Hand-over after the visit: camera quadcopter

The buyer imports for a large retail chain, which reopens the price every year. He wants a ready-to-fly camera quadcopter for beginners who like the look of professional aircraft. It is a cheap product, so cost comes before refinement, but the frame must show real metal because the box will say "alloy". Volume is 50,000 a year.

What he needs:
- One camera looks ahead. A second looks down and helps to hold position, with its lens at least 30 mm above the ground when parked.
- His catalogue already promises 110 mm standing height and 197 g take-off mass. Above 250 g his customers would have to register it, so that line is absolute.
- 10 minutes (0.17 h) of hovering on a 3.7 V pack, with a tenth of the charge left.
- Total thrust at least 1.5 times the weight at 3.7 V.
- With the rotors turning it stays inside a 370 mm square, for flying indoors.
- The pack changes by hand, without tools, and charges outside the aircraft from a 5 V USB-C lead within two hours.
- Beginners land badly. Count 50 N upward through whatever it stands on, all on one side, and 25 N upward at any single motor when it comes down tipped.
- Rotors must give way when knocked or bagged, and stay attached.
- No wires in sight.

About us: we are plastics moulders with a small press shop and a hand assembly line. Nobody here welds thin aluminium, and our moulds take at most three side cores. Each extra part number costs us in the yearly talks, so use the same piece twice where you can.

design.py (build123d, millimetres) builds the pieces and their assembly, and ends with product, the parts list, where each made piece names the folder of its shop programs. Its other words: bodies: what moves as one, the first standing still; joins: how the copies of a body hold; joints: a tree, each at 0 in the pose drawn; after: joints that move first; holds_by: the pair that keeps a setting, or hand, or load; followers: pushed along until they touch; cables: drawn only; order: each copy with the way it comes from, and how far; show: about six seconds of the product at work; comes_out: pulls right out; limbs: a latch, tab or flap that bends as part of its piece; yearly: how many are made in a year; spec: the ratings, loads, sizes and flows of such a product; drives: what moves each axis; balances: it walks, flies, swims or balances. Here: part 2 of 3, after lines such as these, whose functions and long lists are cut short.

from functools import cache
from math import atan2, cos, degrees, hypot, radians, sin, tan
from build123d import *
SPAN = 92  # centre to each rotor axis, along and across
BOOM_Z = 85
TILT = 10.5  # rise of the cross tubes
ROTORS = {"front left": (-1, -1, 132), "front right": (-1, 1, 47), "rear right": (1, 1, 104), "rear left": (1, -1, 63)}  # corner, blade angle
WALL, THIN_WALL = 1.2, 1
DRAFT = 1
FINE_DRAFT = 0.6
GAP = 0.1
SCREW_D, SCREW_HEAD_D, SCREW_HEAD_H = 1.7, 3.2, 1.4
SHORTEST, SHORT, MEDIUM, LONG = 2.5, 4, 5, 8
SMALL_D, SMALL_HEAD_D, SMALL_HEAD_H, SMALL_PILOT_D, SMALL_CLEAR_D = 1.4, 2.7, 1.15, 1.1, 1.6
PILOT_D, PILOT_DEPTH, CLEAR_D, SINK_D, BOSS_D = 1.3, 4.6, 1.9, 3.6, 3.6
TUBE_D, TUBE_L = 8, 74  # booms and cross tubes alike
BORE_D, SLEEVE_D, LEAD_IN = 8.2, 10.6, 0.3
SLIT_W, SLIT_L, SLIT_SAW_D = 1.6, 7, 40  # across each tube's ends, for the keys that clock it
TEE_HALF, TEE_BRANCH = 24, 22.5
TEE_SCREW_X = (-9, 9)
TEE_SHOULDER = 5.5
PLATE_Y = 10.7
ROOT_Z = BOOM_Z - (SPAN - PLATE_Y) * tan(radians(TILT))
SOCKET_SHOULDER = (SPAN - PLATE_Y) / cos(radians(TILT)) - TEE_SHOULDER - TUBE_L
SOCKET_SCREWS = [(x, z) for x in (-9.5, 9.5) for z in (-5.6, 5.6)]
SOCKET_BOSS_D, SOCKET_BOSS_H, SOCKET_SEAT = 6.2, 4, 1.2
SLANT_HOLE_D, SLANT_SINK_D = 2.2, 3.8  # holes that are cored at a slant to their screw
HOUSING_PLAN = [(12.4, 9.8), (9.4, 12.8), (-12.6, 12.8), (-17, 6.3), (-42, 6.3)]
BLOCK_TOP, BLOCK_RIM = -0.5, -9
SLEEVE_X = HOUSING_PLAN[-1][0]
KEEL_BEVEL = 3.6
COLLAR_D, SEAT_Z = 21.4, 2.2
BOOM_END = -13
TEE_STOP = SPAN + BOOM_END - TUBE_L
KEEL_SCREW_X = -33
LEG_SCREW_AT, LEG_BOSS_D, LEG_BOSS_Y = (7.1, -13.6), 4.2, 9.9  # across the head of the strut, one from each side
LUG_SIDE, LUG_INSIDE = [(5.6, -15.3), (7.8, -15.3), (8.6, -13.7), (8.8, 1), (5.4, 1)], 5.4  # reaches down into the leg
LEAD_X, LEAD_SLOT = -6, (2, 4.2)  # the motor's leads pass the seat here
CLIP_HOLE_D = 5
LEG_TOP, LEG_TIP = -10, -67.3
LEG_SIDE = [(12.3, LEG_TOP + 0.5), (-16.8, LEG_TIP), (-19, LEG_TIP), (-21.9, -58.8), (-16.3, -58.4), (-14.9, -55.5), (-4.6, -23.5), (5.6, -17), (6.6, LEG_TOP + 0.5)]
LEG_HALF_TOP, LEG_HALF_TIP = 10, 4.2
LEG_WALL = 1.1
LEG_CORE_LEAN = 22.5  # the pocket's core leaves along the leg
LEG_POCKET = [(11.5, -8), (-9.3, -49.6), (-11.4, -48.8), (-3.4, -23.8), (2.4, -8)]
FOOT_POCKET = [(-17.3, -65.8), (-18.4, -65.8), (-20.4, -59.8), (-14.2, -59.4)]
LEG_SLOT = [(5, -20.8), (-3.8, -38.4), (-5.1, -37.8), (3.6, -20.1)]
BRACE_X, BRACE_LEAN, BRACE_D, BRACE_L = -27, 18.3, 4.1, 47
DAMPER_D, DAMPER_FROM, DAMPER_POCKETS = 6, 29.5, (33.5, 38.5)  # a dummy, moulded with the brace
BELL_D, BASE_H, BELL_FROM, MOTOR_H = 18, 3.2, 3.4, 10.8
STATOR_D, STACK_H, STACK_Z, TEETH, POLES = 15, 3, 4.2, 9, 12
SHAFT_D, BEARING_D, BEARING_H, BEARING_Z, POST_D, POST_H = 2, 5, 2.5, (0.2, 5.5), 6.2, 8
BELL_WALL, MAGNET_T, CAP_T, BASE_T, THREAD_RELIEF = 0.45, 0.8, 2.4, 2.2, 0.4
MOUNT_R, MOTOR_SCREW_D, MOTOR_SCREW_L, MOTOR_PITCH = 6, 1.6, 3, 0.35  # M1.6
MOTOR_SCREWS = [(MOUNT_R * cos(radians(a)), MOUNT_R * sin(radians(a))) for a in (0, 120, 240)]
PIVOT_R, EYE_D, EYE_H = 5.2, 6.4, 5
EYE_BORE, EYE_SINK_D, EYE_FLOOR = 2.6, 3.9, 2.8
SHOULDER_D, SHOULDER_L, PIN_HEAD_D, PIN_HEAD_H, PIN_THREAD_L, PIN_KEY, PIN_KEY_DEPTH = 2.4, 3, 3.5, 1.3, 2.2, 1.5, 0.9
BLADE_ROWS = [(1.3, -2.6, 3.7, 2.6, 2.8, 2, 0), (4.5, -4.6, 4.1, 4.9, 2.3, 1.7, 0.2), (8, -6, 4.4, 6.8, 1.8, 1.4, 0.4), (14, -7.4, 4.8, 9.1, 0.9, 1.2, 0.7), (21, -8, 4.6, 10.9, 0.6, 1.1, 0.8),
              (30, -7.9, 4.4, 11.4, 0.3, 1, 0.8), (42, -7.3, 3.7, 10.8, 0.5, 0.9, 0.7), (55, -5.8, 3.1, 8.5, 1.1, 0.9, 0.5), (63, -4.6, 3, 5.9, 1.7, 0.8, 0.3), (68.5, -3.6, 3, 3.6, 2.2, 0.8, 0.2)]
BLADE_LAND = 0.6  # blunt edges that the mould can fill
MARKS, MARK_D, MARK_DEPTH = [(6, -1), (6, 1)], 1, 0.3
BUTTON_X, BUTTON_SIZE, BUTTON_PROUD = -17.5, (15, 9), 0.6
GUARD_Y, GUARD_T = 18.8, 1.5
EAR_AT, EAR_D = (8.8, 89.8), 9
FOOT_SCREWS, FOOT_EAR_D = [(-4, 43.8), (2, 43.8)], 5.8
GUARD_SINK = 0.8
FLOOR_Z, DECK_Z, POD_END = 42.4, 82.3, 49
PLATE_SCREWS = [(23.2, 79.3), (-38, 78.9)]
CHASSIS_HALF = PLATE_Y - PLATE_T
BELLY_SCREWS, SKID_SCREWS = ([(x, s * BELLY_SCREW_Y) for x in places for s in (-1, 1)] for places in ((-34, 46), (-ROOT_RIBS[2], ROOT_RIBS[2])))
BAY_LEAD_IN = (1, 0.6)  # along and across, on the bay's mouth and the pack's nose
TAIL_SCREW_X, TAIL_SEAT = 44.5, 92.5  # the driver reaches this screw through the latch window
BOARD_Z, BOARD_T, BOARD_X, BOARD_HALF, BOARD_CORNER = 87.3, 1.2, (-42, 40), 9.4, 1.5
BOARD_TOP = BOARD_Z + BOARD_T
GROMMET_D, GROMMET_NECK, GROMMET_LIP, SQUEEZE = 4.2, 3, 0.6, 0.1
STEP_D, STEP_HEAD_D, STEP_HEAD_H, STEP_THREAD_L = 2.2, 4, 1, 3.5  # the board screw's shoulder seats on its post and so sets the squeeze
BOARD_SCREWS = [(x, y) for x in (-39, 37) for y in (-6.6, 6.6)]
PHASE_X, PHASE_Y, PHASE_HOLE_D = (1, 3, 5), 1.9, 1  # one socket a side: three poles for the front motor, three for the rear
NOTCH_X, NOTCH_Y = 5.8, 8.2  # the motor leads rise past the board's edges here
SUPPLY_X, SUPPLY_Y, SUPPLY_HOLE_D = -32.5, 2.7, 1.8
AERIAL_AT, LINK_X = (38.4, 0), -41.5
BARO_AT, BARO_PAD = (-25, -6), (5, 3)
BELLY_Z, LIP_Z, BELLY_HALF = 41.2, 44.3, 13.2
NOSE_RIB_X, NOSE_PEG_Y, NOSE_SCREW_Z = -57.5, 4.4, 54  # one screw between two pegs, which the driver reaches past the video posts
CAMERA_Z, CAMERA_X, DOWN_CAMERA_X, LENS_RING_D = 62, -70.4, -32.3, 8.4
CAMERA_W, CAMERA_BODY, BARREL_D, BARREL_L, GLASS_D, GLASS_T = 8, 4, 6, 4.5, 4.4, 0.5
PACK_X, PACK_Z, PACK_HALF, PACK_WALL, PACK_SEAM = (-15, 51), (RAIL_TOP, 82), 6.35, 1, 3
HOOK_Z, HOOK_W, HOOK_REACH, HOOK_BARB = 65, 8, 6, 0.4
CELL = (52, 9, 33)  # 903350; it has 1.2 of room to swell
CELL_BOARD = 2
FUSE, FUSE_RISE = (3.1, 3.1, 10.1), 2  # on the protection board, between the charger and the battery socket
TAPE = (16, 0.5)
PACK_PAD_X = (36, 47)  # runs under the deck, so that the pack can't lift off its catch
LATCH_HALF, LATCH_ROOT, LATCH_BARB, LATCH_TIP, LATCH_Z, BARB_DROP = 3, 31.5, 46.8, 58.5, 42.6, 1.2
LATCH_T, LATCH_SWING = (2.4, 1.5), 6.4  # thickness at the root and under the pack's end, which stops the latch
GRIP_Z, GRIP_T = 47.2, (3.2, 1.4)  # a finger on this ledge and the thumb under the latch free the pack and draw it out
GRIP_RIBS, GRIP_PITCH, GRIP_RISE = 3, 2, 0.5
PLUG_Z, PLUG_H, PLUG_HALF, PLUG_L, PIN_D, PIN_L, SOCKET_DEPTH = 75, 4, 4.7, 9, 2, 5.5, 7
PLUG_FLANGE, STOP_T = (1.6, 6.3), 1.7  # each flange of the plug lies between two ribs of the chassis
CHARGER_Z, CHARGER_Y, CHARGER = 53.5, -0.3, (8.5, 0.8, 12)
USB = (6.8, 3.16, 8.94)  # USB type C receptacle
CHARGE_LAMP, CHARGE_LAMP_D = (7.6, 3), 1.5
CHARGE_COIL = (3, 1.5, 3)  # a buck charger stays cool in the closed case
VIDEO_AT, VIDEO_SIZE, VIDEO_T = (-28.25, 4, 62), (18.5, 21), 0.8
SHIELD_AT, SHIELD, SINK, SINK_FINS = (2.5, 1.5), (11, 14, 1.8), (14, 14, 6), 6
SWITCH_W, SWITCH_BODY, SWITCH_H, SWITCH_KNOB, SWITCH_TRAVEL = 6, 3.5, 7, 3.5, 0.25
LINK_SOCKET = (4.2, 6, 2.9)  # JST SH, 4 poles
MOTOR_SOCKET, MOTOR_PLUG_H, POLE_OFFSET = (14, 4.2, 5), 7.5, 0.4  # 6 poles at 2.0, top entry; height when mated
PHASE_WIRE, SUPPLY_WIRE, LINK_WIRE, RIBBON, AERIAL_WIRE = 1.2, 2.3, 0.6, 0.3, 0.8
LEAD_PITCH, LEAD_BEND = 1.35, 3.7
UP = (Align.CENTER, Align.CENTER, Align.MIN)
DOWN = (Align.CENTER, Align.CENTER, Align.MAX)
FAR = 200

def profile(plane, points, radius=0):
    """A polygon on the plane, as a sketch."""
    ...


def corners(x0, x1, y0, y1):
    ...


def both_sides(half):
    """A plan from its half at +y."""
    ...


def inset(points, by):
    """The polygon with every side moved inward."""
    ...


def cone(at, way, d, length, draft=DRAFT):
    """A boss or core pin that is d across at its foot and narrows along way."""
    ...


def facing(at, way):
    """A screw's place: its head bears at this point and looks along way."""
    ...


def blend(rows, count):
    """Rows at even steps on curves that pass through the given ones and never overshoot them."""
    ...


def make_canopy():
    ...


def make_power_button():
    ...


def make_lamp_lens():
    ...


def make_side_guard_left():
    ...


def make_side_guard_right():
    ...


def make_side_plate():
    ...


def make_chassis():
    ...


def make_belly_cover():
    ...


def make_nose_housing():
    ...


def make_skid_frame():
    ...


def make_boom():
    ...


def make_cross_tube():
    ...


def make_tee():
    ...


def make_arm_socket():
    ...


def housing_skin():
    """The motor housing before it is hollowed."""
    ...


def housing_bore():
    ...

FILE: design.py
def housing_lug(side):
    """Fits the corner of the leg's pocket and takes the leg's screw; two webs tie it to the walls."""
    foot, head = LUG_SIDE[0][1], LUG_SIDE[-1][1]
    section = [(LUG_INSIDE, foot), (leg_half(foot) - LEG_WALL - GAP / 2, foot), (leg_half(BLOCK_RIM) - LEG_WALL - GAP / 2, BLOCK_RIM), (leg_half(BLOCK_RIM) - LEG_WALL + GAP, head), (LUG_INSIDE - 0.2, head)]
    across = extrude(profile(Plane.YZ, [(side * y, z) for y, z in section]), 20, both=True, mode=Mode.PRIVATE)
    x, y = LEG_SCREW_AT[0], side * (LUG_INSIDE + 2.4)
    with BuildPart() as lug:
        extrude(profile(Plane.XZ, LUG_SIDE), 20, both=True)
        add(across, mode=Mode.INTERSECT)
        for web in (corners(x, HOUSING_PLAN[0][0] - 0.5, y - 0.5, y + 0.5), corners(x - 0.5, x + 0.5, y, side * (HOUSING_PLAN[1][1] - 0.5))):
            extrude(profile(Plane.XY.offset(BLOCK_RIM), web), BLOCK_TOP - BLOCK_RIM - 0.5, taper=-FINE_DRAFT)
        add(housing_skin() + Solid.make_box(40, 40, 10, Plane((-20, -20, BLOCK_RIM - 10))), mode=Mode.INTERSECT)
    return lug.part


def make_motor_housing():
    ceiling = BLOCK_TOP - THIN_WALL
    with BuildPart() as room:
        plan = HOUSING_PLAN[:-1] + [(SLEEVE_X + KEEL_BEVEL, HOUSING_PLAN[-1][1])]
        extrude(profile(Plane.XY.offset(BLOCK_RIM), inset(both_sides(plan), THIN_WALL)), ceiling - BLOCK_RIM, taper=DRAFT)
        keel = HOUSING_PLAN[-1][1] - THIN_WALL
        extrude(profile(Plane.XY.offset(BLOCK_RIM), corners(SLEEVE_X + WALL, SLEEVE_X + KEEL_BEVEL, -keel, keel)), ceiling - BLOCK_RIM, taper=DRAFT)
        add(cone((0, 0, ceiling), (0, 0, 1), COLLAR_D - 2.8, SEAT_Z - WALL - ceiling, 4))
        add(cone((SLEEVE_X, 0, 0), (1, 0, 0), SLEEVE_D, BOOM_END - SLEEVE_X + WALL, 0), mode=Mode.SUBTRACT)
        extrude(profile(Plane.XY.offset(-3), corners(SLEEVE_X, BOOM_END + WALL, -5.6, 5.6)), 4, mode=Mode.SUBTRACT)
        extrude(profile(Plane.XY.offset(BLOCK_RIM), corners(BOOM_END - 0.5, LEAD_X, -2.6, 2.6)), SEAT_Z - WALL - BLOCK_RIM, taper=DRAFT)  # way for the leads
        add(cone((KEEL_SCREW_X, 0, BLOCK_RIM), (0, 0, 1), BOSS_D, 5, -DRAFT), mode=Mode.SUBTRACT)
    with BuildPart() as housing:
        add(housing_skin())
        add(room.part, mode=Mode.SUBTRACT)
        add(housing_bore(), mode=Mode.SUBTRACT)
        for s in (-1, 1):
            add(housing_lug(s))
            add(cone((LEG_SCREW_AT[0], 0, LEG_SCREW_AT[1]), (0, s, 0), SMALL_PILOT_D, LEG_BOSS_Y, 0), mode=Mode.SUBTRACT)
        add(cone((KEEL_SCREW_X, 0, BLOCK_RIM), (0, 0, 1), PILOT_D, 6, 0), mode=Mode.SUBTRACT)
        with BuildSketch(Plane.XY.offset(SEAT_Z)):
            Circle(CLIP_HOLE_D / 2)
            with Locations(*MOTOR_SCREWS):
                Circle(MOTOR_SCREW_D / 2 + GAP)
            with Locations((LEAD_X - 0.3, 0)):
                RectangleRounded(LEAD_SLOT[0] + 0.6, LEAD_SLOT[1], 0.6)
        extrude(amount=-WALL - 0.2, mode=Mode.SUBTRACT)
    return housing.part


LEG_CORE_WAY = Vector(sin(radians(LEG_CORE_LEAN)), 0, cos(radians(LEG_CORE_LEAN)))


def leg_half(z):
    return LEG_HALF_TOP + (z - LEG_TOP) * (LEG_HALF_TOP - LEG_HALF_TIP) / (LEG_TOP - LEG_TIP)


def leg_taper(wall=0):
    """The leg as seen along the boom."""
    half = [(leg_half(z) - wall, z) for z in (LEG_TOP + 5, LEG_TIP - 1)]
    return extrude(profile(Plane.YZ, half + [(-y, z) for y, z in reversed(half)]), 40, both=True, mode=Mode.PRIVATE)


def leg_pocket():
    return extrude(profile(Plane.XZ, LEG_POCKET), 12, both=True, mode=Mode.PRIVATE) & leg_taper(LEG_WALL)


def keel_hole():
    return cone(Vector(KEEL_SCREW_X, 0, (LEG_TOP + BLOCK_RIM) / 2) - LEG_CORE_WAY * 1.3, LEG_CORE_WAY, SLANT_HOLE_D, 2.6, 0)


def floor_z(y):
    """The underside of the leg's top plate, which is drafted from the centre plane."""
    return LEG_TOP - (HOUSING_PLAN[1][1] - abs(y)) * tan(radians(FINE_DRAFT))


def make_leg():
    brace_top, brace_way = Vector(BRACE_X, 0, LEG_TOP + 0.4), Vector(sin(radians(BRACE_LEAN)), 0, -cos(radians(BRACE_LEAN)))
    wide, front, back = HOUSING_PLAN[1][1], HOUSING_PLAN[0][0], SLEEVE_X + KEEL_BEVEL
    with BuildPart() as leg:
        extrude(profile(Plane.XZ, LEG_SIDE), 10, both=True, taper=FINE_DRAFT)
        add(leg_taper(), mode=Mode.INTERSECT)
        plan = [(front + GAP, 0), *HOUSING_PLAN[:-1], (back, HOUSING_PLAN[-1][1]), (back - GAP, 0)]
        plate = extrude(profile(Plane.XY.offset(BLOCK_RIM), plan + [(x, -y) for x, y in plan[-2:0:-1]]), -3, mode=Mode.PRIVATE)
        add(plate & extrude(profile(Plane.YZ, [(-wide, 0), (-wide, floor_z(wide)), (0, floor_z(0)), (wide, floor_z(wide)), (wide, 0)]), 60, both=True, mode=Mode.PRIVATE))
        add(cone(brace_top, brace_way, BRACE_D, BRACE_L - 5, 0))
        add(cone(brace_top - brace_way, brace_way, DAMPER_D, 3.4, 0))
        add(cone(brace_top + brace_way * DAMPER_FROM, brace_way, DAMPER_D + 0.5, 1.2, 0))
        add(cone(brace_top + brace_way * (DAMPER_FROM + 0.5), brace_way, DAMPER_D, BRACE_L - DAMPER_FROM - 3, 2))
        for s in (-1, 1):
            extrude(profile(Plane.XZ.offset(-s * WALL / 2), FOOT_POCKET, 0.4), -s * LEG_HALF_TIP * 1.2, taper=-FINE_DRAFT, mode=Mode.SUBTRACT)
            for along in DAMPER_POCKETS:
                add(cone(brace_top + brace_way * along + Vector(0, s * 0.6, 0), (0, s, 0), 2.6, 3, -3), mode=Mode.SUBTRACT)
        extrude(profile(Plane.XY.offset(BLOCK_RIM), corners(-50, 20, -20, 20)), 5, mode=Mode.SUBTRACT)
        for s in (-1, 1):  # ribs that find the housing's walls
            extrude(profile(Plane.XY.offset(BLOCK_RIM), corners(-6, 2, s * (wide - THIN_WALL - 2), s * (wide - THIN_WALL - GAP))), 0.9, taper=LEG_CORE_LEAN + 3)
        extrude(profile(Plane.XZ, LEG_SLOT, 0.5), 12, both=True, mode=Mode.SUBTRACT)
        for s in (-1, 1):
            seat = (LEG_SCREW_AT[0], s * LEG_BOSS_Y, LEG_SCREW_AT[1])
            add(cone(seat, (0, -s, 0), LEG_BOSS_D, 2, -DRAFT))
            add(cone(seat, (0, -s, 0), SMALL_CLEAR_D, 2, 0), mode=Mode.SUBTRACT)
        add([leg_pocket(), keel_hole()], mode=Mode.SUBTRACT)
    return leg.part


# ---------------------------------------------------------------- Rotors

def blade_line(row, lift):
    """Points across a blade from the leading edge; lift is 1 on the back, -1 on the face and 0 midway."""
    x, y0, z0, y1, z1, thick, camber = row
    stations = [(0, 0), (0.1, 0.7), (0.3, 1), (0.55, 0.85), (0.8, 0.45), (1, 0)]
    return [Vector(x, y0 + t * (y1 - y0), z0 + t * (z1 - z0) + 4 * camber * t * (1 - t) + lift * (BLADE_LAND + full * (thick - BLADE_LAND)) / 2) for t, full in stations]


def blade_rows():
    return blend(BLADE_ROWS, 20)


def blade_section(row):
    back, face = blade_line(row, 1), blade_line(row, -1)
    along = list(range(len(back)))
    return Wire([Edge.make_spline(back, parameters=along), Edge.make_line(back[-1], face[-1]), Edge.make_spline(face[::-1], parameters=along), Edge.make_line(face[0], back[0])])


@cache
def plain_blade():
    with BuildPart() as blade:
        add(Solid.make_loft([blade_section(row) for row in blade_rows()]))
        eye = [(0, 0), (EYE_D / 2 - 0.1, 0), (EYE_D / 2, EYE_H * 0.65), (EYE_D / 2 - 0.05, EYE_H - 0.3), (EYE_D / 2 - 0.3, EYE_H), (0, EYE_H)]
        revolve(profile(Plane.XZ, eye), Axis.Z)
        with Locations((0, 0, EYE_H)):
            CounterBoreHole(EYE_BORE / 2, EYE_SINK_D / 2, EYE_H - EYE_FLOOR)
    return blade.part


def marked_blade(marks):
    with BuildPart() as blade:
        add(plain_blade())
        for x, y in MARKS[:marks]:
            back = max(point.Z for point, _ in plain_blade().find_intersection_points(Axis((x, y, 0), (0, 0, 1))))
            add(cone((x, y, back - MARK_DEPTH), (0, 0, 1), MARK_D, 1, -10), mode=Mode.SUBTRACT)
    return blade.part


def make_blade_a():
    """For the rotors that turn clockwise."""
    return marked_blade(1)


def make_blade_b():
    with BuildPart() as blade:
        add(mirror(marked_blade(2), Plane.XZ, mode=Mode.PRIVATE))
    return blade.part


def make_blade_screw():
    """M1.6, with a shoulder that leaves the blade free; the shoulder's end lies on z = 0."""
    with BuildPart() as screw:
        top = SHOULDER_L + PIN_HEAD_H
        half = [(0, -PIN_THREAD_L), (MOTOR_SCREW_D / 2, -PIN_THREAD_L), (MOTOR_SCREW_D / 2, 0), (SHOULDER_D / 2, 0), (SHOULDER_D / 2, SHOULDER_L), (PIN_HEAD_D / 2, SHOULDER_L), (PIN_HEAD_D / 2, top - 0.2), (PIN_HEAD_D / 2 - 0.2, top), (0, top)]
        revolve(profile(Plane.XZ, half), Axis.Z)
        with BuildSketch(Plane.XY.offset(top)):
            RegularPolygon(PIN_KEY / 2, 6, major_radius=False)
        extrude(amount=-PIN_KEY_DEPTH, mode=Mode.SUBTRACT)
    return screw.part


# ---------------------------------------------------------------- Bought: the motor

def make_motor_base():
    with BuildPart() as base:
        r, bore = BELL_D / 2, BEARING_D / 2
        low, high = BEARING_Z[0] + BEARING_H, BEARING_Z[1]
        half = [(bore, 0), (r, 0), (r, BASE_H), (r - 0.6, BASE_H), (r - 0.6, BASE_T), (POST_D / 2 + 0.4, BASE_T), (POST_D / 2 + 0.4, STACK_Z - 1.4), (POST_D / 2, STACK_Z - 1.4), (POST_D / 2, POST_H), (bore, POST_H),
                (bore, high), (bore - 0.5, high), (bore - 0.5, low), (bore, low)]
        revolve(profile(Plane.XZ, half), Axis.Z)
        with BuildSketch():
            with Locations(*MOTOR_SCREWS):
                Circle(MOTOR_SCREW_D / 2)
            with Locations((LEAD_X, 0)):
                RectangleRounded(*LEAD_SLOT, 0.6)
            with PolarLocations(MOUNT_R, 2, 60, 480):
                Circle(1.6)
        extrude(amount=BASE_T, mode=Mode.SUBTRACT)
    return base.part


def make_motor_stator():
    with BuildPart() as stator:
        with BuildSketch(Plane.XY.offset(STACK_Z)):
            Circle(STATOR_D / 2)
            Circle(STATOR_D / 2 - 0.5, mode=Mode.SUBTRACT)
            with PolarLocations(STATOR_D / 2, TEETH):
                Rectangle(2, 1.2, mode=Mode.SUBTRACT)
            with PolarLocations(5.4, TEETH, 180):
                Rectangle(3.6, 1.1)
            Circle(POST_D / 2 + 0.8)
            Circle(POST_D / 2, mode=Mode.SUBTRACT)
        extrude(amount=STACK_H)
    return stator.part


def make_motor_winding():
    with BuildPart() as coil:
        with BuildSketch(Plane.YZ.offset(4.1)):
            with Locations((0, STACK_Z + STACK_H / 2)):
                RectangleRounded(2.7, STACK_H + 1.7, 1)
                Rectangle(1.1, STACK_H, mode=Mode.SUBTRACT)
        extrude(amount=2.7)
    with BuildPart() as winding:
        with PolarLocations(0, TEETH, 180):
            add(coil.part)
        with Locations((0, 0, STACK_Z - 0.75)):
            Torus(4.5, 0.3)  # the star point
    return winding.part


def make_motor_bearing():
    with BuildPart() as bearing:
        inner, outer = SHAFT_D / 2, BEARING_D / 2
        half = [(inner, 0), (inner + 0.4, 0), (inner + 0.4, 0.15), (outer - 0.4, 0.15), (outer - 0.4, 0), (outer, 0)]
        revolve(profile(Plane.XZ, half + [(r, BEARING_H - z) for r, z in reversed(half)]), Axis.Z)
    return bearing.part


def make_motor_bell():
    with BuildPart() as bell:
        r, cap = BELL_D / 2, MOTOR_H - CAP_T
        half = [(r - BELL_WALL, BELL_FROM), (r, BELL_FROM), (r, MOTOR_H - 0.4), (r - 0.4, MOTOR_H), (SHAFT_D / 2, MOTOR_H), (SHAFT_D / 2, POST_H), (SHAFT_D / 2 + 0.4, POST_H), (SHAFT_D / 2 + 0.4, cap), (r - BELL_WALL, cap)]
        revolve(profile(Plane.XZ, half), Axis.Z)
        with Locations((PIVOT_R, 0, MOTOR_H), (-PIVOT_R, 0, MOTOR_H)):
            CounterBoreHole(MOTOR_SCREW_D / 2, MOTOR_SCREW_D / 2 + GAP, THREAD_RELIEF, CAP_T)
        with Locations((0, 0, cap)):
            with PolarLocations(5.2, 2, 90):
                Cylinder(2.9, CAP_T - 0.8, align=UP, mode=Mode.SUBTRACT)
    return bell.part


def make_motor_magnets():
    with BuildPart() as magnets:
        outer = BELL_D / 2 - BELL_WALL
        with BuildSketch(Plane.XY.offset(STACK_Z - 0.3)):
            Circle(outer)
            Circle(outer - MAGNET_T, mode=Mode.SUBTRACT)
            with PolarLocations(outer - MAGNET_T, POLES):
                Rectangle(MAGNET_T * 1.5, 0.8, mode=Mode.SUBTRACT)
        extrude(amount=STACK_H + 0.6)
    return magnets.part


def make_motor_shaft():
    """With the clip that keeps it in the lower bearing."""
    with BuildPart() as shaft:
        r, clip = SHAFT_D / 2, BEARING_Z[0]
        revolve(profile(Plane.XZ, [(0, -0.7), (r, -0.7), (r, clip - 0.4), (r + 0.8, clip - 0.4), (r + 0.8, clip), (r, clip), (r, MOTOR_H), (0, MOTOR_H)]), Axis.Z)
    return shaft.part


# ---------------------------------------------------------------- Battery pack

def pack_tray(depth, way):
    """A tray that opens at the seam, with its floor depth away along y and a lead-in on its nose."""
    seam, outline = Plane.XZ.offset(-PACK_SEAM), corners(*PACK_X, *PACK_Z)
    floor, (along, across) = PACK_SEAM - way * depth, BAY_LEAD_IN
    with BuildPart() as tray:
        extrude(profile(seam, outline, 1.8), way * depth, taper=FINE_DRAFT)
        extrude(profile(seam, inset(outline, PACK_WALL), 0.9), way * (depth - PACK_WALL), taper=FINE_DRAFT, mode=Mode.SUBTRACT)
        bevel = [(PACK_X[0] - along, floor + way * 2 * across), (PACK_X[0] + 2 * along, floor - way * across), (PACK_X[0] - along, floor - way * across)]
        extrude(profile(Plane.XY, bevel), FAR, mode=Mode.SUBTRACT)
    return tray.part


def ribbed(tip, root, way):
    """A finger face from its tip to its root, with ribs that stand up or down."""
    slope = (root[1] - tip[1]) / (tip[0] - root[0])
    teeth = [((k + t) * GRIP_PITCH, rise) for k in range(GRIP_RIBS) for t, rise in ((0, GRIP_RISE), (0.3, GRIP_RISE), (0.45, 0), (0.85, 0))]
    return [(tip[0] - u, tip[1] + u * slope + way * rise) for u, rise in teeth[:-1]] + [root]


def latch_side():
    (thick, thin), low, inside = (LATCH_Z + t for t in LATCH_T), LATCH_Z - BARB_DROP, PACK_Z[0] + PACK_WALL / 2
    tab = ribbed((LATCH_TIP, low + GRIP_RISE), (POD_END + 1, LATCH_Z), -1)[::-1]
    return [(LATCH_ROOT - 9, inside), (LATCH_ROOT - 9, inside - WALL), (LATCH_ROOT - 1.5, thick - 0.7), (LATCH_ROOT + 1, LATCH_Z), (LATCH_BARB - 3.6, LATCH_Z), (LATCH_BARB - 0.6, low), (LATCH_BARB, low),
            (LATCH_BARB, LATCH_Z), *tab, (LATCH_TIP, thin - 0.6), (PACK_X[1], thin), (LATCH_ROOT + 2.4, thick), (LATCH_ROOT + 2, inside)]


def grip_side():
    """The ledge is a wedge, and stops the latch's tab."""
    back, foot = PACK_X[1] - PACK_WALL / 2, PACK_Z[0] + 0.3
    return [(back, GRIP_Z), (back - 0.7, foot), (LATCH_TIP, GRIP_Z), *ribbed((LATCH_TIP, GRIP_Z + GRIP_T[1]), (back, foot + GRIP_T[0]), 1)]


def charge_mouth():
    """The notch for the USB socket, open to the seam."""
    half = USB[2] / 2 + GAP
    notch = [(CHARGER_Y - GAP, CHARGER_Z - half), (PACK_SEAM + 1, CHARGER_Z - half - GAP), (PACK_SEAM + 1, CHARGER_Z + half + GAP), (CHARGER_Y - GAP, CHARGER_Z + half)]
    return extrude(profile(Plane.YZ.offset(PACK_X[0] - 1), notch), 2.2, mode=Mode.PRIVATE)


def pack_mouth():
    """The notch through which the plug's pins enter."""
    return extrude(profile(Plane.YZ.offset(PACK_X[0] - 1), corners(-PLUG_HALF + 0.6, PLUG_HALF - 0.6, PLUG_Z - PLUG_H / 2 + 0.6, PLUG_Z + PLUG_H / 2 - 0.6)), 2.2, mode=Mode.PRIVATE)


def socket_stop(side):
    """The rib behind the socket, on the case's floor or the lid's."""
    back = PACK_X[0] + PACK_WALL + SOCKET_DEPTH + GAP
    floor = Plane.XZ.offset(-side * (PACK_HALF - PACK_WALL))
    return extrude(profile(floor, corners(back, back + THIN_WALL, PLUG_Z - 3, PLUG_Z + 3)), 1.3, dir=(0, -side, 0), mode=Mode.PRIVATE)


def make_battery_case():
    floor, inside = Plane.XZ.offset(PACK_HALF - PACK_WALL), PACK_X[0] + PACK_WALL
    with BuildPart() as case:
        add(pack_tray(PACK_HALF + PACK_SEAM, 1))
        start, end = PACK_PAD_X
        pad = [(start, PACK_Z[1] - 0.5), (end, PACK_Z[1] - 0.5), (end, DECK_Z - GAP), (start + 4, DECK_Z - GAP)]
        for outline in (latch_side(), grip_side(), pad):
            extrude(profile(Plane.XZ.offset(-PACK_SEAM), outline), 2 * LATCH_HALF, taper=FINE_DRAFT)
        add(socket_stop(-1))
        for s in (-1, 1):
            z = PLUG_Z + s * (PLUG_H / 2 + 0.65)
            extrude(profile(floor, corners(inside - 0.2, inside + SOCKET_DEPTH + 1.1, z - 0.6, z + 0.6)), -(PACK_HALF - PACK_WALL + PACK_SEAM), taper=FINE_DRAFT)
            z, behind = CHARGER_Z + s * USB[2] / 2, inside + CHARGER[0] + 2 * GAP  # the charger lies on two ribs, against a third
            extrude(profile(floor, corners(inside - 0.2, behind + 0.5, z - 0.6, z + 0.6)), CHARGER[1] - CHARGER_Y - PACK_HALF + PACK_WALL, taper=FINE_DRAFT)
        extrude(profile(floor, corners(behind, behind + 1.1, CHARGER_Z - CHARGER[2] / 2 + 0.5, CHARGER_Z + CHARGER[2] / 2 - 0.5)), PACK_WALL - PACK_HALF - 0.3, taper=FINE_DRAFT)
        add([pack_mouth(), charge_mouth(), hook_window(0), hook_window(1)], mode=Mode.SUBTRACT)
    return case.part


def hook_side(end):
    """One of the lid's two hooks, seen from above; end is 0 at the pack's front and 1 at its rear."""
    out, catch = 2 * end - 1, PACK_SEAM - HOOK_REACH
    shape = [(-WALL, PACK_HALF - 0.5), (0.4, PACK_HALF - 0.5), (0.4, PACK_SEAM), (-GAP, PACK_SEAM), (-GAP, catch), (HOOK_BARB, catch), (HOOK_BARB, catch - 0.4), (-GAP - 0.1, catch - 1.8), (-WALL + 0.1, catch - 1.8)]
    return [(PACK_X[end] + out * (u - PACK_WALL), y) for u, y in shape]


def hook_window(end):
    catch, x = PACK_SEAM - HOOK_REACH + GAP / 2, PACK_X[end]
    return extrude(profile(Plane.YZ.offset(x), corners(catch - 2.2, catch, HOOK_Z - HOOK_W / 2 - 0.2, HOOK_Z + HOOK_W / 2 + 0.2)), PACK_WALL + 0.2, both=True, mode=Mode.PRIVATE)


def make_battery_lid():
    with BuildPart() as lid:
        add(pack_tray(PACK_HALF - PACK_SEAM, -1))
        for end in (0, 1):
            extrude(profile(Plane.XY.offset(HOOK_Z), hook_side(end)), HOOK_W / 2, both=True)
        add(socket_stop(1))
        floor, inside = Plane.XZ.offset(PACK_WALL - PACK_HALF), PACK_X[0] + PACK_WALL
        extrude(profile(floor, corners(inside - 0.2, inside + 5, CHARGER_Z - 0.5, CHARGER_Z + 0.5)), PACK_HALF - PACK_WALL - PACK_SEAM, taper=FINE_DRAFT)  # holds the USB socket down
        add(cone((inside + CHARGE_LAMP[0], PACK_HALF, CHARGER_Z + CHARGE_LAMP[1]), (0, -1, 0), CHARGE_LAMP_D, PACK_WALL, 0), mode=Mode.SUBTRACT)
        add(pack_mouth(), mode=Mode.SUBTRACT)
    return lid.part


def make_cell():
    with BuildPart() as cell:
        Box(CELL[0] - CELL_BOARD, CELL[1], CELL[2], align=(Align.MAX, Align.MIN, Align.CENTER))
        fillet(cell.edges().filter_by(Axis.X), 3)
    return cell.part


def make_cell_protection():
    with BuildPart() as board:
        with Locations((CELL_BOARD - CELL[0], CELL[1] / 2, 0)):
            Box(CELL_BOARD, CELL[1] - 2, CELL[2] - 1.5, align=(Align.MAX, Align.CENTER, Align.CENTER))
        fillet(board.edges().filter_by(Axis.Z), 0.5)
    return board.part


def make_cell_fuse():
    with BuildPart() as fuse:
        with Locations((-CELL[0], CELL[1] / 2, FUSE_RISE)):
            Box(*FUSE, align=(Align.MAX, Align.CENTER, Align.CENTER))
    return fuse.part


def make_charger_board():
    """With its lamp and, on the back, its coil; the face that carries the socket lies on y = 0."""
    with BuildPart() as board:
        Box(*CHARGER, align=(Align.MIN, Align.MAX, Align.CENTER))
        with Locations((CHARGE_LAMP[0] - GAP, 0, CHARGE_LAMP[1])):
            Box(0.8, 0.6, 1.6, align=(Align.CENTER, Align.MIN, Align.CENTER))
        with Locations((CHARGER[0] / 2, -CHARGER[1], 0)):
            Box(*CHARGE_COIL, align=(Align.CENTER, Align.MAX, Align.CENTER))
    return board.part


def make_charger_socket():
    """USB type C: a mouth of 8.34 x 2.56 and a tongue of 6.69 x 0.7."""
    length, height, width = USB
    mouth = Plane.YZ.shift_origin((0, height / 2, 0)).offset(-PACK_WALL)
    with BuildPart() as socket:
        with BuildSketch(mouth):
            SlotOverall(width, height, rotation=90)
        extrude(amount=length)
        with BuildSketch(mouth):
            SlotOverall(8.34, 2.56, rotation=90)
            Rectangle(0.7, 6.69, mode=Mode.SUBTRACT)
        extrude(amount=6.2, mode=Mode.SUBTRACT)
    return socket.part


def make_foam_tape():
    with BuildPart() as tape:
        extrude(profile(Plane.XY, corners(-TAPE[0] / 2, TAPE[0] / 2, -TAPE[0] / 2, TAPE[0] / 2), 1), TAPE[1])
    return tape.part


def make_barometer_pad():
    with BuildPart() as pad:
        extrude(profile(Plane.XY, corners(-BARO_PAD[0] / 2, BARO_PAD[0] / 2, -BARO_PAD[0] / 2, BARO_PAD[0] / 2), 0.5), BARO_PAD[1])
    return pad.part


def make_battery_socket():
    """Its mouth lies on x = 0."""
    with BuildPart() as socket:
        Box(SOCKET_DEPTH, 2 * (PACK_HALF - PACK_WALL - GAP), PLUG_H, align=(Align.MIN, Align.CENTER, Align.CENTER))
        for s in (-1, 1):
            add(cone((0, s * SUPPLY_Y, 0), (1, 0, 0), PIN_D + s * 0.2 + 0.05, PIN_L, 0), mode=Mode.SUBTRACT)
    return socket.part


def make_battery_plug():
    """Its face lies on x = 0; the pins differ in size, which keys it."""
    with BuildPart() as plug:
        Box(PLUG_L, 2 * PLUG_HALF, PLUG_H, align=(Align.MAX, Align.CENTER, Align.CENTER))
        for s in (-1, 1):
            add(cone((0, s * SUPPLY_Y, 0), (1, 0, 0), PIN_D + s * 0.2, PIN_L, 0))
        with Locations((-STOP_T - GAP / 2, 0, 0)):
            Box(PLUG_FLANGE[0], 2 * PLUG_FLANGE[1], PLUG_H, align=(Align.MAX, Align.CENTER, Align.CENTER))
    return plug.part


# ---------------------------------------------------------------- Electronics

def board_plan():
    return both_sides([(BOARD_X[0], BOARD_HALF), (-NOTCH_X, BOARD_HALF), (-NOTCH_X, NOTCH_Y), (NOTCH_X, NOTCH_Y), (NOTCH_X, BOARD_HALF), (BOARD_X[1], BOARD_HALF)])[::-1]


def board_radius(x):
    return BOARD_CORNER if x in BOARD_X else (BOARD_HALF - NOTCH_Y) / 2 - GAP


def board_holes():
    phases = [((sx * x, sy * PHASE_Y), PHASE_HOLE_D) for x in PHASE_X for sx in (-1, 1) for sy in (-1, 1)]
    return phases + [((SUPPLY_X, s * SUPPLY_Y), SUPPLY_HOLE_D) for s in (-1, 1)] + [(at, GROMMET_NECK) for at in BOARD_SCREWS] + [(AERIAL_AT, PHASE_HOLE_D)]


def make_main_board():
    with BuildPart() as board:
        with BuildSketch() as sketch:
            add(profile(Plane.XY, board_plan()))
            for x in (*BOARD_X, -NOTCH_X, NOTCH_X):
                fillet(sketch.vertices().filter_by_position(Axis.X, x - 0.01, x + 0.01), board_radius(x))
            for at, d in board_holes():
                with Locations(at):
                    Circle(d / 2, mode=Mode.SUBTRACT)
        extrude(amount=BOARD_T)
    return board.part


def make_grommet():
    """Keeps the motors' buzz from the inertial sensor; the board's underside lies on z = 0."""
    with BuildPart() as grommet:
        bore, neck, lip = STEP_D / 2, GROMMET_NECK / 2, GROMMET_D / 2
        half = [(bore, -GROMMET_LIP), (lip - 0.2, -GROMMET_LIP), (lip, 0), (neck, 0)]
        revolve(profile(Plane.XZ, half + [(r, BOARD_T - z) for r, z in reversed(half)]), Axis.Z)
    return grommet.part


def make_board_screw():
    """The shoulder's end lies on z = 0."""
    shoulder = BOARD_T + 2 * (GROMMET_LIP - SQUEEZE)
    with BuildPart() as screw:
        with Locations((0, 0, shoulder)):
            add(make_screw(SMALL_D, shoulder + STEP_THREAD_L, STEP_HEAD_D, STEP_HEAD_H, 0.6))
        Cylinder(STEP_D / 2, shoulder, align=UP)
    return screw.part


def motor_plug_body(grow=0):
    """The part of the plug that enters the socket; a rib on one side keys it."""
    length, width, _ = MOTOR_SOCKET
    with BuildSketch(Plane.XY.offset(1)) as body:
        with Locations((0, POLE_OFFSET - 0.2)):
            Rectangle(length - 1.4 + grow, width - 1.6)
            Rectangle(2, width - 2.2, align=(Align.CENTER, Align.MIN))
    return body.sketch


def make_motor_socket():
    """Its poles stand on y = 0."""
    with BuildPart() as socket:
        with Locations((0, POLE_OFFSET)):
            Box(*MOTOR_SOCKET, align=UP)
        extrude(motor_plug_body(), MOTOR_SOCKET[2], dir=(0, 0, 1), mode=Mode.SUBTRACT)
        with Locations(*[(s * x, 0) for x in PHASE_X for s in (-1, 1)]):
            Cylinder(0.4, BOARD_T + 0.8, align=DOWN)
    return socket.part


def make_motor_plug():
    length, width, height = MOTOR_SOCKET
    with BuildPart() as plug:
        extrude(motor_plug_body(0.04), height, dir=(0, 0, 1))
        with Locations((0, POLE_OFFSET, MOTOR_PLUG_H)):
            Box(length, width - 0.6, MOTOR_PLUG_H - height - 0.3, align=DOWN)
    return plug.part


def make_switch_body():
    with BuildPart() as body:
        Box(SWITCH_W, SWITCH_W, SWITCH_BODY, align=UP)
        with GridLocations(SWITCH_W + 1.4, 4.5, 2, 2):
            Box(1.6, 0.7, 0.3, align=UP)
        with Locations((0, 0, SWITCH_BODY)):
            Hole(SWITCH_KNOB / 2 + 0.05, 0.8 + SWITCH_TRAVEL)
    return body.part


def make_switch_knob():
    with BuildPart() as knob:
        with Locations((0, 0, SWITCH_BODY - 0.8)):
            Cylinder(SWITCH_KNOB / 2, SWITCH_H - SWITCH_BODY + 0.8, align=UP)
        chamfer(knob.faces().sort_by(Axis.Z)[-1].edges(), 0.15)
    return knob.part

def make_link_socket():
    """JST SH, side entry; its mouth lies on x = 0."""
    with BuildPart() as socket:
        Box(*LINK_SOCKET, align=(Align.MIN, Align.CENTER, Align.MIN))
        with Locations((0, 0, 0.5)):
            Box(3, 5, 1.9, align=(Align.MIN, Align.CENTER, Align.MIN), mode=Mode.SUBTRACT)
    return socket.part


def make_link_plug():
    with BuildPart() as plug:
        with Locations((-1.5, 0, 0.5)):
            Box(4.5, 5.04, 1.9, align=(Align.MIN, Align.CENTER, Align.MIN))
        with Locations((-1.5, 0, 0.2)):
            Box(1, 6.6, 2.5, align=(Align.MIN, Align.CENTER, Align.MIN))
    return plug.part


def make_video_board():
    with BuildPart() as board:
        with BuildSketch():
            RectangleRounded(*VIDEO_SIZE, 1)
        extrude(amount=VIDEO_T)
        with Locations((0.5 - VIDEO_SIZE[0] / 2, -2, VIDEO_T)):  # ribbon sockets
            Box(3, 7, 1.2, align=(Align.MIN, Align.CENTER, Align.MIN))
        with Locations((2, 0.5 - VIDEO_SIZE[1] / 2, VIDEO_T)):
            Box(7, 3, 1.2, align=(Align.CENTER, Align.MIN, Align.MIN))
    return board.part


def make_video_shield():
    with BuildPart() as shield:
        with Locations((*SHIELD_AT, VIDEO_T)):
            Box(*SHIELD, align=UP)
        chamfer(shield.faces().sort_by(Axis.Z)[-1].edges(), 0.3)
    return shield.part


def make_video_sink():
    length, width, height = SINK
    with BuildPart() as sink:
        Box(length, width, 1, align=UP)
        with GridLocations((length - 0.8) / (SINK_FINS - 1), 0, SINK_FINS, 1):
            Box(0.8, width, height, align=UP)
    return sink.part


def make_camera():
    """The lens looks along +z from z = 0."""
    with BuildPart() as camera:
        Cylinder(BARREL_D / 2, BARREL_L, align=DOWN)
        with Locations((0, 0, -BARREL_L)):
            Box(CAMERA_W, CAMERA_W, CAMERA_BODY, align=DOWN)
        Cylinder(GLASS_D / 2, GLASS_T, align=DOWN, mode=Mode.SUBTRACT)
    return camera.part


def make_camera_lens():
    with BuildPart() as lens:
        with BuildSketch(Plane.XZ):
            with BuildLine():
                Polyline((0, 0.7), (0, -GLASS_T), (GLASS_D / 2, -GLASS_T), (GLASS_D / 2, 0))
                TangentArc((0, 0.7), (GLASS_D / 2, 0), tangent=(1, 0))
            make_face()
        revolve(axis=Axis.Z)
    return lens.part


def make_screw(d, length, head_d, head_h, point):
    """Pan head with a cross recess; the head bears on z = 0."""
    with BuildPart() as screw:
        r = head_d / 2
        revolve(profile(Plane.XZ, [(0, -length), (max(d / 2 - point, 0.15), -length), (d / 2, point - length), (d / 2, 0), (r, 0), (r, head_h * 0.55), (r - 0.5, head_h), (0, head_h)]), Axis.Z)
        with Locations((0, 0, head_h)):
            Box(d, 0.4, 0.8, align=DOWN, mode=Mode.SUBTRACT)
            Box(0.4, d, 0.8, align=DOWN, mode=Mode.SUBTRACT)
    return screw.part


# ---------------------------------------------------------------- Places

HERE = Location()
SIDES = (-1, 1)  # left, right
TEES = [Location((0, s * SPAN, BOOM_Z), (0, 0, 90 + 90 * s)) * Rot(-TILT, 0, 0) for s in SIDES]
BOOMS = [Pos(sx * (TEE_STOP + TUBE_L / 2), sy * SPAN, BOOM_Z) for sx, sy, _ in ROTORS.values()]
CROSS_TUBES = [tee * Location((0, TEE_SHOULDER + TUBE_L / 2, 0), (0, 0, 90)) for tee in TEES]
SOCKETS = [tee * Location((0, TEE_SHOULDER + TUBE_L + SOCKET_SHOULDER, 0), (90, 0, 0)) for tee in TEES]
PLATES = [Location((0, y, 0), (90, 0, 0)) for y in (-CHASSIS_HALF, PLATE_Y)]
HOUSINGS = [Location((sx * SPAN, sy * SPAN, BOOM_Z), (0, 0, 90 - 90 * sx)) for sx, sy, _ in ROTORS.values()]
MOTORS = [housing * Pos(0, 0, SEAT_Z) for housing in HOUSINGS]
BELLS = [Location((sx * SPAN, sy * SPAN, BOOM_Z + SEAT_Z), (0, 0, angle)) for sx, sy, angle in ROTORS.values()]
PIVOTS = [[bell * Rot(0, 0, turn) * Pos(PIVOT_R, 0, MOTOR_H) for turn in (0, 180)] for bell in BELLS]
CAMERAS = [Location((CAMERA_X, 0, CAMERA_Z), (0, -90, 0)), Location((DOWN_CAMERA_X, 0, BELLY_Z), (180, 0, 0))]
VIDEO = Location(VIDEO_AT, (90, 0, 0))
MOTOR_PLUGS = [Location((0, s * PHASE_Y, BOARD_TOP), (0, 0, 90 - 90 * s)) for s in SIDES]
CHARGER_AT = Pos(PACK_X[0] + PACK_WALL + GAP, CHARGER_Y, CHARGER_Z)
LINKS = [Pos(LINK_X, 0, BOARD_TOP), VIDEO * Pos(-VIDEO_SIZE[0] / 2, 6.5, VIDEO_T)]
CELL_AT = Pos(PACK_X[1] - PACK_WALL - WALL - HOOK_BARB - 0.3, PACK_WALL + TAPE[1] - PACK_HALF, sum(PACK_Z) / 2)
CELL_TAPE = CELL_AT * Location((-CELL[0] / 2, 0, 0), (90, 0, 0))
SWITCH_AT = Pos(BUTTON_X, 0, BOARD_TOP)

if __name__ == "__main__":
    short, medium = (make_screw(SCREW_D, length, SCREW_HEAD_D, SCREW_HEAD_H, 1.3) for length in (SHORT, MEDIUM))
    small, small_long = (make_screw(SMALL_D, length, SMALL_HEAD_D, SMALL_HEAD_H, 1.1) for length in (MEDIUM, LONG))
    set_screw, motor_screw = make_screw(SCREW_D, SHORTEST, SCREW_HEAD_D, SCREW_HEAD_H, 0.2), make_screw(MOTOR_SCREW_D, MOTOR_SCREW_L, SCREW_HEAD_D, 1.3, 0.2)
    boom, cross_tube, tee, socket, plate = make_boom(), make_cross_tube(), make_tee(), make_arm_socket(), make_side_plate()
    housing, leg, blade_a, blade_b, blade_screw = make_motor_housing(), make_leg(), make_blade_a(), make_blade_b(), make_blade_screw()
    base, stator, winding, bearing = make_motor_base(), make_motor_stator(), make_motor_winding(), make_motor_bearing()
    bell, magnets, shaft = make_motor_bell(), make_motor_magnets(), make_motor_shaft()
    camera, camera_lens, link_plug, grommet = make_camera(), make_camera_lens(), make_link_plug(), make_grommet()
    motor_socket, motor_plug, board_screw = make_motor_socket(), make_motor_plug(), make_board_screw()
    assembly = Compound(children=[
        HERE * make_chassis(),  # Chassis-1
        HERE * make_canopy(),  # Canopy-1
        HERE * make_lamp_lens(),  # Lamp lens-1
        HERE * make_power_button(),  # Power button-1
        HERE * make_side_guard_left(),  # Side guard left-1
        HERE * make_side_guard_right(),  # Side guard right-1
        HERE * make_belly_cover(),  # Belly cover-1
        HERE * make_nose_housing(),  # Nose housing-1
        HERE * make_skid_frame(),  # Skid frame-1
        *[place * plate for place in PLATES],  # Side plate
        *[place * socket for place in SOCKETS],  # Arm socket
        *[place * cross_tube for place in CROSS_TUBES],  # Cross tube
        *[place * tee for place in TEES],  # Tee
        *[place * boom for place in BOOMS],  # Boom
        *[place * housing for place in HOUSINGS],  # Motor housing
        *[place * leg for place in HOUSINGS],  # Leg
        *[place * base for place in MOTORS],  # Motor base
        *[place * stator for place in MOTORS],  # Motor stator
        *[place * winding for place in MOTORS],  # Motor winding
        *[place * Pos(0, 0, z) * bearing for place in MOTORS for z in BEARING_Z],  # Motor bearing
        *[place * bell for place in BELLS],  # Motor bell
        *[place * magnets for place in BELLS],  # Motor magnets
        *[place * shaft for place in BELLS],  # Motor shaft
        *[place * blade_a for pair in PIVOTS[0::2] for place in pair],  # Blade A
        *[place * blade_b for pair in PIVOTS[1::2] for place in pair],  # Blade B
        *[place * blade_screw for pair in PIVOTS for place in pair],  # Blade screw
        Pos(0, 0, BOARD_Z) * make_main_board(),  # Main board-1
        *[Pos(x, y, BOARD_Z) * grommet for x, y in BOARD_SCREWS],  # Grommet
        Pos(*BARO_AT, BOARD_TOP) * make_barometer_pad(),  # Barometer pad-1
        SWITCH_AT * make_switch_body(),  # Switch body-1
        SWITCH_AT * make_switch_knob(),  # Switch knob-1
        *[place * motor_socket for place in MOTOR_PLUGS],  # Motor socket
        *[place * motor_plug for place in MOTOR_PLUGS],  # Motor plug
        LINKS[0] * make_link_socket(),  # Link socket-1
        LINKS[1] * make_link_socket(),  # Video socket-1
        *[place * link_plug for place in LINKS],  # Link plug
        VIDEO * make_video_board(),  # Video board-1
        VIDEO * make_video_shield(),  # Video shield-1
        VIDEO * Pos(*SHIELD_AT, VIDEO_T + SHIELD[2]) * make_video_sink(),  # Video sink-1
        CELL_TAPE * make_foam_tape(),  # Foam tape-1
        *[place * camera for place in CAMERAS],  # Camera
        *[place * camera_lens for place in CAMERAS],  # Camera lens
        HERE * make_battery_case(),  # Battery case-1
        HERE * make_battery_lid(),  # Battery lid-1
        CELL_AT * make_cell(),  # Cell-1
        CELL_AT * make_cell_protection(),  # Cell protection-1
        CELL_AT * make_cell_fuse(),  # Cell fuse-1
        CHARGER_AT * make_charger_board(),  # Charger board-1
        CHARGER_AT * make_charger_socket(),  # Charger socket-1
        Pos(PACK_X[0] + PACK_WALL + GAP, 0, PLUG_Z) * make_battery_socket(),  # Battery socket-1
        Pos(PACK_X[0] - GAP, 0, PLUG_Z) * make_battery_plug(),  # Battery plug-1
        *[place * facing((x, y, SEAT_Z - WALL), (0, 0, -1)) * motor_screw for place in HOUSINGS for x, y in MOTOR_SCREWS],  # Motor screw
        *[place * facing((LEG_SCREW_AT[0], s * LEG_BOSS_Y, LEG_SCREW_AT[1]), (0, s, 0)) * small for place in HOUSINGS for s in SIDES],  # Leg screw
        *[place * facing((KEEL_SCREW_X, 0, floor_z(0)), (0, 0, -1)) * medium for place in HOUSINGS],  # Keel screw
        *[place * facing((x, 0, -TUBE_D / 2 - SHORTEST), (0, 0, -1)) * set_screw for place in TEES for x in TEE_SCREW_X],  # Tube screw
        *[facing((x, s * (PLATE_Y + SOCKET_SEAT), ROOT_Z + z), (0, s, 0)) * medium for s in SIDES for x, z in SOCKET_SCREWS],  # Socket screw
        *[facing((x, s * PLATE_Y, z), (0, s, 0)) * short for s in SIDES for x, z in PLATE_SCREWS],  # Plate screw
        *[facing((x, s * (GUARD_Y - GUARD_SINK), z), (0, s, 0)) * medium for s in SIDES for x, z in [EAR_AT, *FOOT_SCREWS]],  # Guard screw
        *[facing((x, y, BELLY_Z), (0, 0, -1)) * small for x, y in BELLY_SCREWS],  # Belly screw
        *[facing((x, y, BELLY_Z - WALL), (0, 0, -1)) * small_long for x, y in SKID_SCREWS],  # Skid screw
        facing((NOSE_RIB_X + WALL + 0.06, 0, NOSE_SCREW_Z), (1, 0, 0)) * medium,  # Nose screw-1
        *[Pos(x, y, BOARD_Z - GROMMET_LIP + SQUEEZE) * board_screw for x, y in BOARD_SCREWS],  # Board screw
        facing((TAIL_SCREW_X, 0, TAIL_SEAT - WALL), (0, 0, -1)) * medium,  # Tail screw-1
    ])


# ---------------------------------------------------------------- Wiring

def xyz(v):
    return [round(c, 3) for c in Vector(v)]


def spot(place, *at):
    return (place * Pos(*at)).position


def bend(before, corner, after, radius):
    """The two points, with their directions, between which a cable rounds a corner."""
    u, v = (Vector(corner) - Vector(before)).normalized(), (Vector(after) - Vector(corner)).normalized()
    reach = radius * tan(radians(u.get_angle(v)) / 2)
    return [(Vector(corner) - u * reach, u), (Vector(corner) + v * reach, v)]


def cable(d, finish, points, body="frame"):
    return {"d": d, "finish": finish, "through": [[body, xyz(at), xyz(way)] for at, way in points]}


def run(d, finish, points, body="frame"):
    """A cable along straight lines, with bends of a little over three diameters."""
    points = [Vector(p) for p in points]
    middle = [end for three in zip(points, points[1:], points[2:]) for end in bend(*three, max(3.3 * d, 1.5))]
    return cable(d, finish, [(points[0], (points[1] - points[0]).normalized()), *middle, (points[-1], (points[-1] - points[-2]).normalized())], body)


LEAD_FAN = [(9.1, 0), (8.9, 25), (8.6, 46)]  # behind the side plate each lead turns up at this y, leaning this far toward its pole
LEAD_RISE_Y = 9.3


def phase_lead(rotor, k):
    """From the winding down through the seat, along the boom and the cross tube, up behind the side plate and over into its plug."""
    sx, sy, _ = list(ROTORS.values())[rotor]
    housing, tee, along, up = HOUSINGS[rotor], TEES[sy > 0], Vector(-sx, 0, 0), Vector(0, 0, 1)
    u, step, column, (y, lean) = -sx * sy, (1 - k) * LEAD_PITCH, 1.15, LEAD_FAN[k]
    start, low, tube_end = (spot(housing, x, step, z) for x, z in ((LEAD_X, SEAT_Z + BASE_H), (LEAD_X, -1.3), (BOOM_END - 4, -1.3)))
    twisting = spot(housing, -SPAN / 2, step * cos(radians(45)), step * sin(radians(45)))
    stacked, turn, branch = spot(tee, u * TEE_HALF, 0, step), spot(tee, u * column, 0, step), spot(tee, u * column, TEE_BRANCH, step)
    inward, sunk = (branch - turn).normalized(), spot(tee, u * column, TUBE_L - SLIT_L, step - 0.9)
    root, slant = sunk + inward * ((sy * y - sunk.Y) / inward.Y), Vector(sx * sin(radians(lean)), 0, cos(radians(lean)))
    pole, crest = Vector(sx * PHASE_X[k], sy * PHASE_Y, BOARD_TOP + MOTOR_PLUG_H), BOARD_TOP + MOTOR_PLUG_H + 1
    points = [(start, -up), *bend(start, low, tube_end, LEAD_BEND), (tube_end, along), (twisting, along), (stacked, along), *bend(stacked, turn, branch, LEAD_BEND),
              (branch, inward), (sunk, inward), *bend(sunk, root, root + slant, LEAD_BEND), *[((pole.X, sy * LEAD_RISE_Y, z), up) for z in (DECK_Z - 2, crest)],
              ((pole.X, sy * (LEAD_RISE_Y + PHASE_Y) / 2, crest + LEAD_BEND), (0, -sy, 0)), ((pole.X, pole.Y, crest), -up), (pole, -up)]
    return cable(PHASE_WIRE, ("red", "white", "black")[k] + " plastic", points)


def other_leads():
    plug_back, socket_back, cell_end = PACK_X[0] - GAP - PLUG_L, PACK_X[0] + PACK_WALL + GAP + SOCKET_DEPTH, CELL_AT.position.X - CELL[0]
    leads = []
    for s, finish in zip(SIDES, ("black rubber", "red rubber")):
        y = s * SUPPLY_Y
        leads += [run(SUPPLY_WIRE, finish, [(plug_back, y, PLUG_Z), (SUPPLY_X, y, PLUG_Z), (SUPPLY_X, y, BOARD_Z)]),
                  run(SUPPLY_WIRE, finish, [(socket_back, y, PLUG_Z), (cell_end, y, PLUG_Z)], "battery")]
    for k, colour in enumerate(("red", "black", "white")):  # plus, minus and the cell's thermistor
        pad = spot(CHARGER_AT, CHARGER[0] - 0.9, 0, -1.2 * (k + 1))
        leads.append(run(LINK_WIRE, f"{colour} plastic", [pad, (pad.X, 2, pad.Z), (cell_end, 2, pad.Z)], "battery"))
    for k, colour in enumerate(("red", "black", "yellow", "white")):
        top, low = (spot(place, -1.5, 1.5 - k, 1.45) for place in LINKS)
        x = top.X - 2.6 - 0.8 * k
        leads.append(run(LINK_WIRE, f"{colour} plastic", [top, (x, top.Y, top.Z), (x, low.Y, low.Z), low]))
    ahead, under = spot(VIDEO, 0.5 - VIDEO_SIZE[0] / 2, -2, VIDEO_T + 0.6), spot(VIDEO, 2, 0.5 - VIDEO_SIZE[1] / 2, VIDEO_T + 0.6)
    back = Vector(CAMERA_X + BARREL_L + CAMERA_BODY, 0, CAMERA_Z)
    sag = (back + ahead) / 2 - Vector(0, 0, 7)  # each ribbon has a loop, so that it is plugged in before the board is seated
    leads.append(cable(RIBBON, "orange plastic", [(at, (1, 0, 0)) for at in (back, sag, ahead)]))
    edge = Vector(DOWN_CAMERA_X + CAMERA_W / 2, under.Y, BELLY_Z + BARREL_L + 1)
    loop = [(x, under.Y, z) for x, z in ((under.X + 5, edge.Z), (under.X + 5, under.Z - 1.9), (under.X, under.Z - 1.9))]
    leads.append(run(RIBBON, "orange plastic", [edge, *loop, under]))
    leads.append(run(AERIAL_WIRE, "grey plastic", [(*AERIAL_AT, BOARD_Z + BOARD_T / 2), (*AERIAL_AT, BOARD_TOP + 4), (43, -5, BOARD_TOP + 4), (61, -3, 89.5)]))
    feed = spot(VIDEO, -VIDEO_SIZE[0] / 2, 2.5, VIDEO_T / 2)
    leads.append(run(AERIAL_WIRE, "grey plastic", [feed, (-50, 14.6, feed.Z), (-50, 14, 75)]))
    return leads


# ---------------------------------------------------------------- Assembly order

def copies(name, first, last=None):
    return [f"{name}-{n}" for n in range(first, (last or first) + 1)]


def put(names, way=None, travel=12):
    names = [names] if isinstance(names, str) else names
    return {"put": names, "from": xyz(way), "travel": travel} if way else {"put": names}


def axis_of(place, *way):
    return spot(place, *way) - place.position


FIXED_PARTS, TURNING_PARTS = ("Motor base", "Motor stator", "Motor winding"), ("Motor bell", "Motor magnets", "Motor shaft")
ABOVE, BELOW, AHEAD, BEHIND = (0, 0, 1), (0, 0, -1), (-1, 0, 0), (1, 0, 0)


def blade_name(rotor, k):
    return f"Blade {'AB'[rotor % 2]}-{rotor // 2 * 2 + k + 1}"


def arm_steps(i):
    """A motor in its housing, the boom slipped over its leads, and the leg."""
    sx, n = list(ROTORS.values())[i][0], i + 1
    motor = [f"{part}-{n}" for part in FIXED_PARTS + TURNING_PARTS] + copies("Motor bearing", 2 * n - 1, 2 * n)
    return [put(f"Motor housing-{n}"), put(motor, ABOVE, 15), put(copies("Motor screw", 3 * n - 2, 3 * n), BELOW, 22), put(f"Boom-{n}", (-sx, 0, 0), 35), put(f"Leg-{n}", BELOW),
            *[put(f"Leg screw-{2 * i + k + 1}", axis_of(HOUSINGS[i], 0, s, 0)) for k, s in enumerate(SIDES)], put(f"Keel screw-{n}", BELOW, 65)]


def side_steps(side):
    """Two arms in their tee, then cross tube, socket and side plate, each slipped over the six leads. The bonds cure in a jig."""
    n, inward, under = side + 1, axis_of(TEES[side], 0, 1, 0), axis_of(TEES[side], 0, 0, -1)
    arms = [(i, name, sx) for i, (name, (sx, sy, _)) in enumerate(ROTORS.items()) if sy == SIDES[side]]
    return [*[{"group": f"{name} arm", "steps": arm_steps(i)} for i, name, _ in arms], put(f"Tee-{n}"), *[put(f"@{name} arm", (sx, 0, 0), 25) for _, name, sx in arms],
            put(copies("Tube screw", 2 * n - 1, 2 * n), under), put(f"Cross tube-{n}", inward, 25), put(f"Arm socket-{n}", inward, 25), put(f"Side plate-{n}", (0, -SIDES[side], 0))]


def order():
    board = [put("Main board-1"), put(["Switch body-1", "Switch knob-1"], ABOVE), put(["Link socket-1", *copies("Motor socket", 1, 2)], ABOVE), put("Barometer pad-1", ABOVE), put(copies("Grommet", 1, 4), ABOVE)]
    steps = [put("Chassis-1"), put("Battery plug-1", BELOW, 45), {"group": "board", "steps": board}, put("@board", ABOVE), put(copies("Board screw", 1, 4), ABOVE)]
    for side, s in enumerate(SIDES):
        name, n = ("left side", "right side")[side], side + 1
        steps += [{"group": name, "steps": side_steps(side)}, put(f"@{name}", (0, s, 0), 30), put(copies("Socket screw", 4 * n - 3, 4 * n) + copies("Plate screw", 2 * n - 1, 2 * n), (0, s, 0)),
                  put(f"Motor plug-{n}", ABOVE)]
    video = [put(["Video board-1", "Video shield-1", "Video socket-1"]), put("Video sink-1", (0, -1, 0)), put("Link plug-2", AHEAD)]
    steps += [{"group": "nose", "steps": [put("Nose housing-1"), put(["Camera-1", "Camera lens-1"], BEHIND, 20)]}, {"group": "video", "steps": video},
              {"group": "belly", "steps": [put("Belly cover-1"), put("@nose", AHEAD, 20), put("Nose screw-1", BEHIND), put(["Camera-2", "Camera lens-2"], ABOVE, 20), put("@video", ABOVE)]},
              put("@belly", BELOW, 40), put(copies("Belly screw", 1, len(BELLY_SCREWS)), BELOW), put("Link plug-1", AHEAD),
              {"group": "top", "steps": [put("Canopy-1"), put("Lamp lens-1", BELOW, 30), put("Power button-1", BELOW, 65)]}, put("@top", ABOVE, 60), put("Tail screw-1", BELOW, 60)]
    for side, s in enumerate(SIDES):
        steps += [{"put": [f"Side guard {('left', 'right')[side]}-1"], "path": [[0, s * 16, 0], [75, 0, 0]]}, put(copies("Guard screw", 3 * side + 1, 3 * side + 3), (0, s, 0))]
    inside = [put(names, (0, 1, 0), 15) for names in ("Foam tape-1", ["Cell-1", "Cell protection-1", "Cell fuse-1"], "Battery socket-1", ["Charger board-1", "Charger socket-1"], "Battery lid-1")]
    steps += [put("Skid frame-1", BELOW), put(copies("Skid screw", 1, len(SKID_SCREWS)), BELOW),
              put([blade_name(i, k) for i in range(4) for k in (0, 1)], ABOVE), put(copies("Blade screw", 1, 8), ABOVE),
              {"group": "pack", "steps": [put("Battery case-1"), *inside]}, put("@pack", BEHIND, 85)]
    return steps


# ---------------------------------------------------------------- Product

def moulded(folder, material="ABS", finish="#3a3a3c plastic"):
    return {"folder": folder, "material": material, "finish": finish}


def tapping(length, d=SCREW_D):
    return {"bought": f"TAPPING {d}x{length}", "finish": "blackened steel"}


def tapped(places, start, end):
    return [{"male": False, "d": MOTOR_SCREW_D, "pitch": MOTOR_PITCH, "from": [x, y, start], "to": [x, y, end]} for x, y in places]


def bought(name, material, finish, grams, **more):
    return {"bought": name, "material": material, "finish": finish, "grams": grams, **more}


def self_cutting(d, pitch, length):
    return [{"male": True, "d": d, "pitch": -pitch, "from": [0, 0, 0], "to": [0, 0, -length]}]


PEAK_AMPS, RATED_AMPS, MOTOR_KV, WINDING_OHMS, VOLTS = 6, 4, 4000, 0.17, 3.7
MOTOR = f"brushless outrunner motor 1503, {MOTOR_KV} KV, {WINDING_OHMS} ohm, {VOLTS} V, {PEAK_AMPS} A"
CELL_NAME = "lithium pouch cell 903350, 3.7 V, 1.4 Ah, 20C, with protection board, 30 A fuse and thermistor"
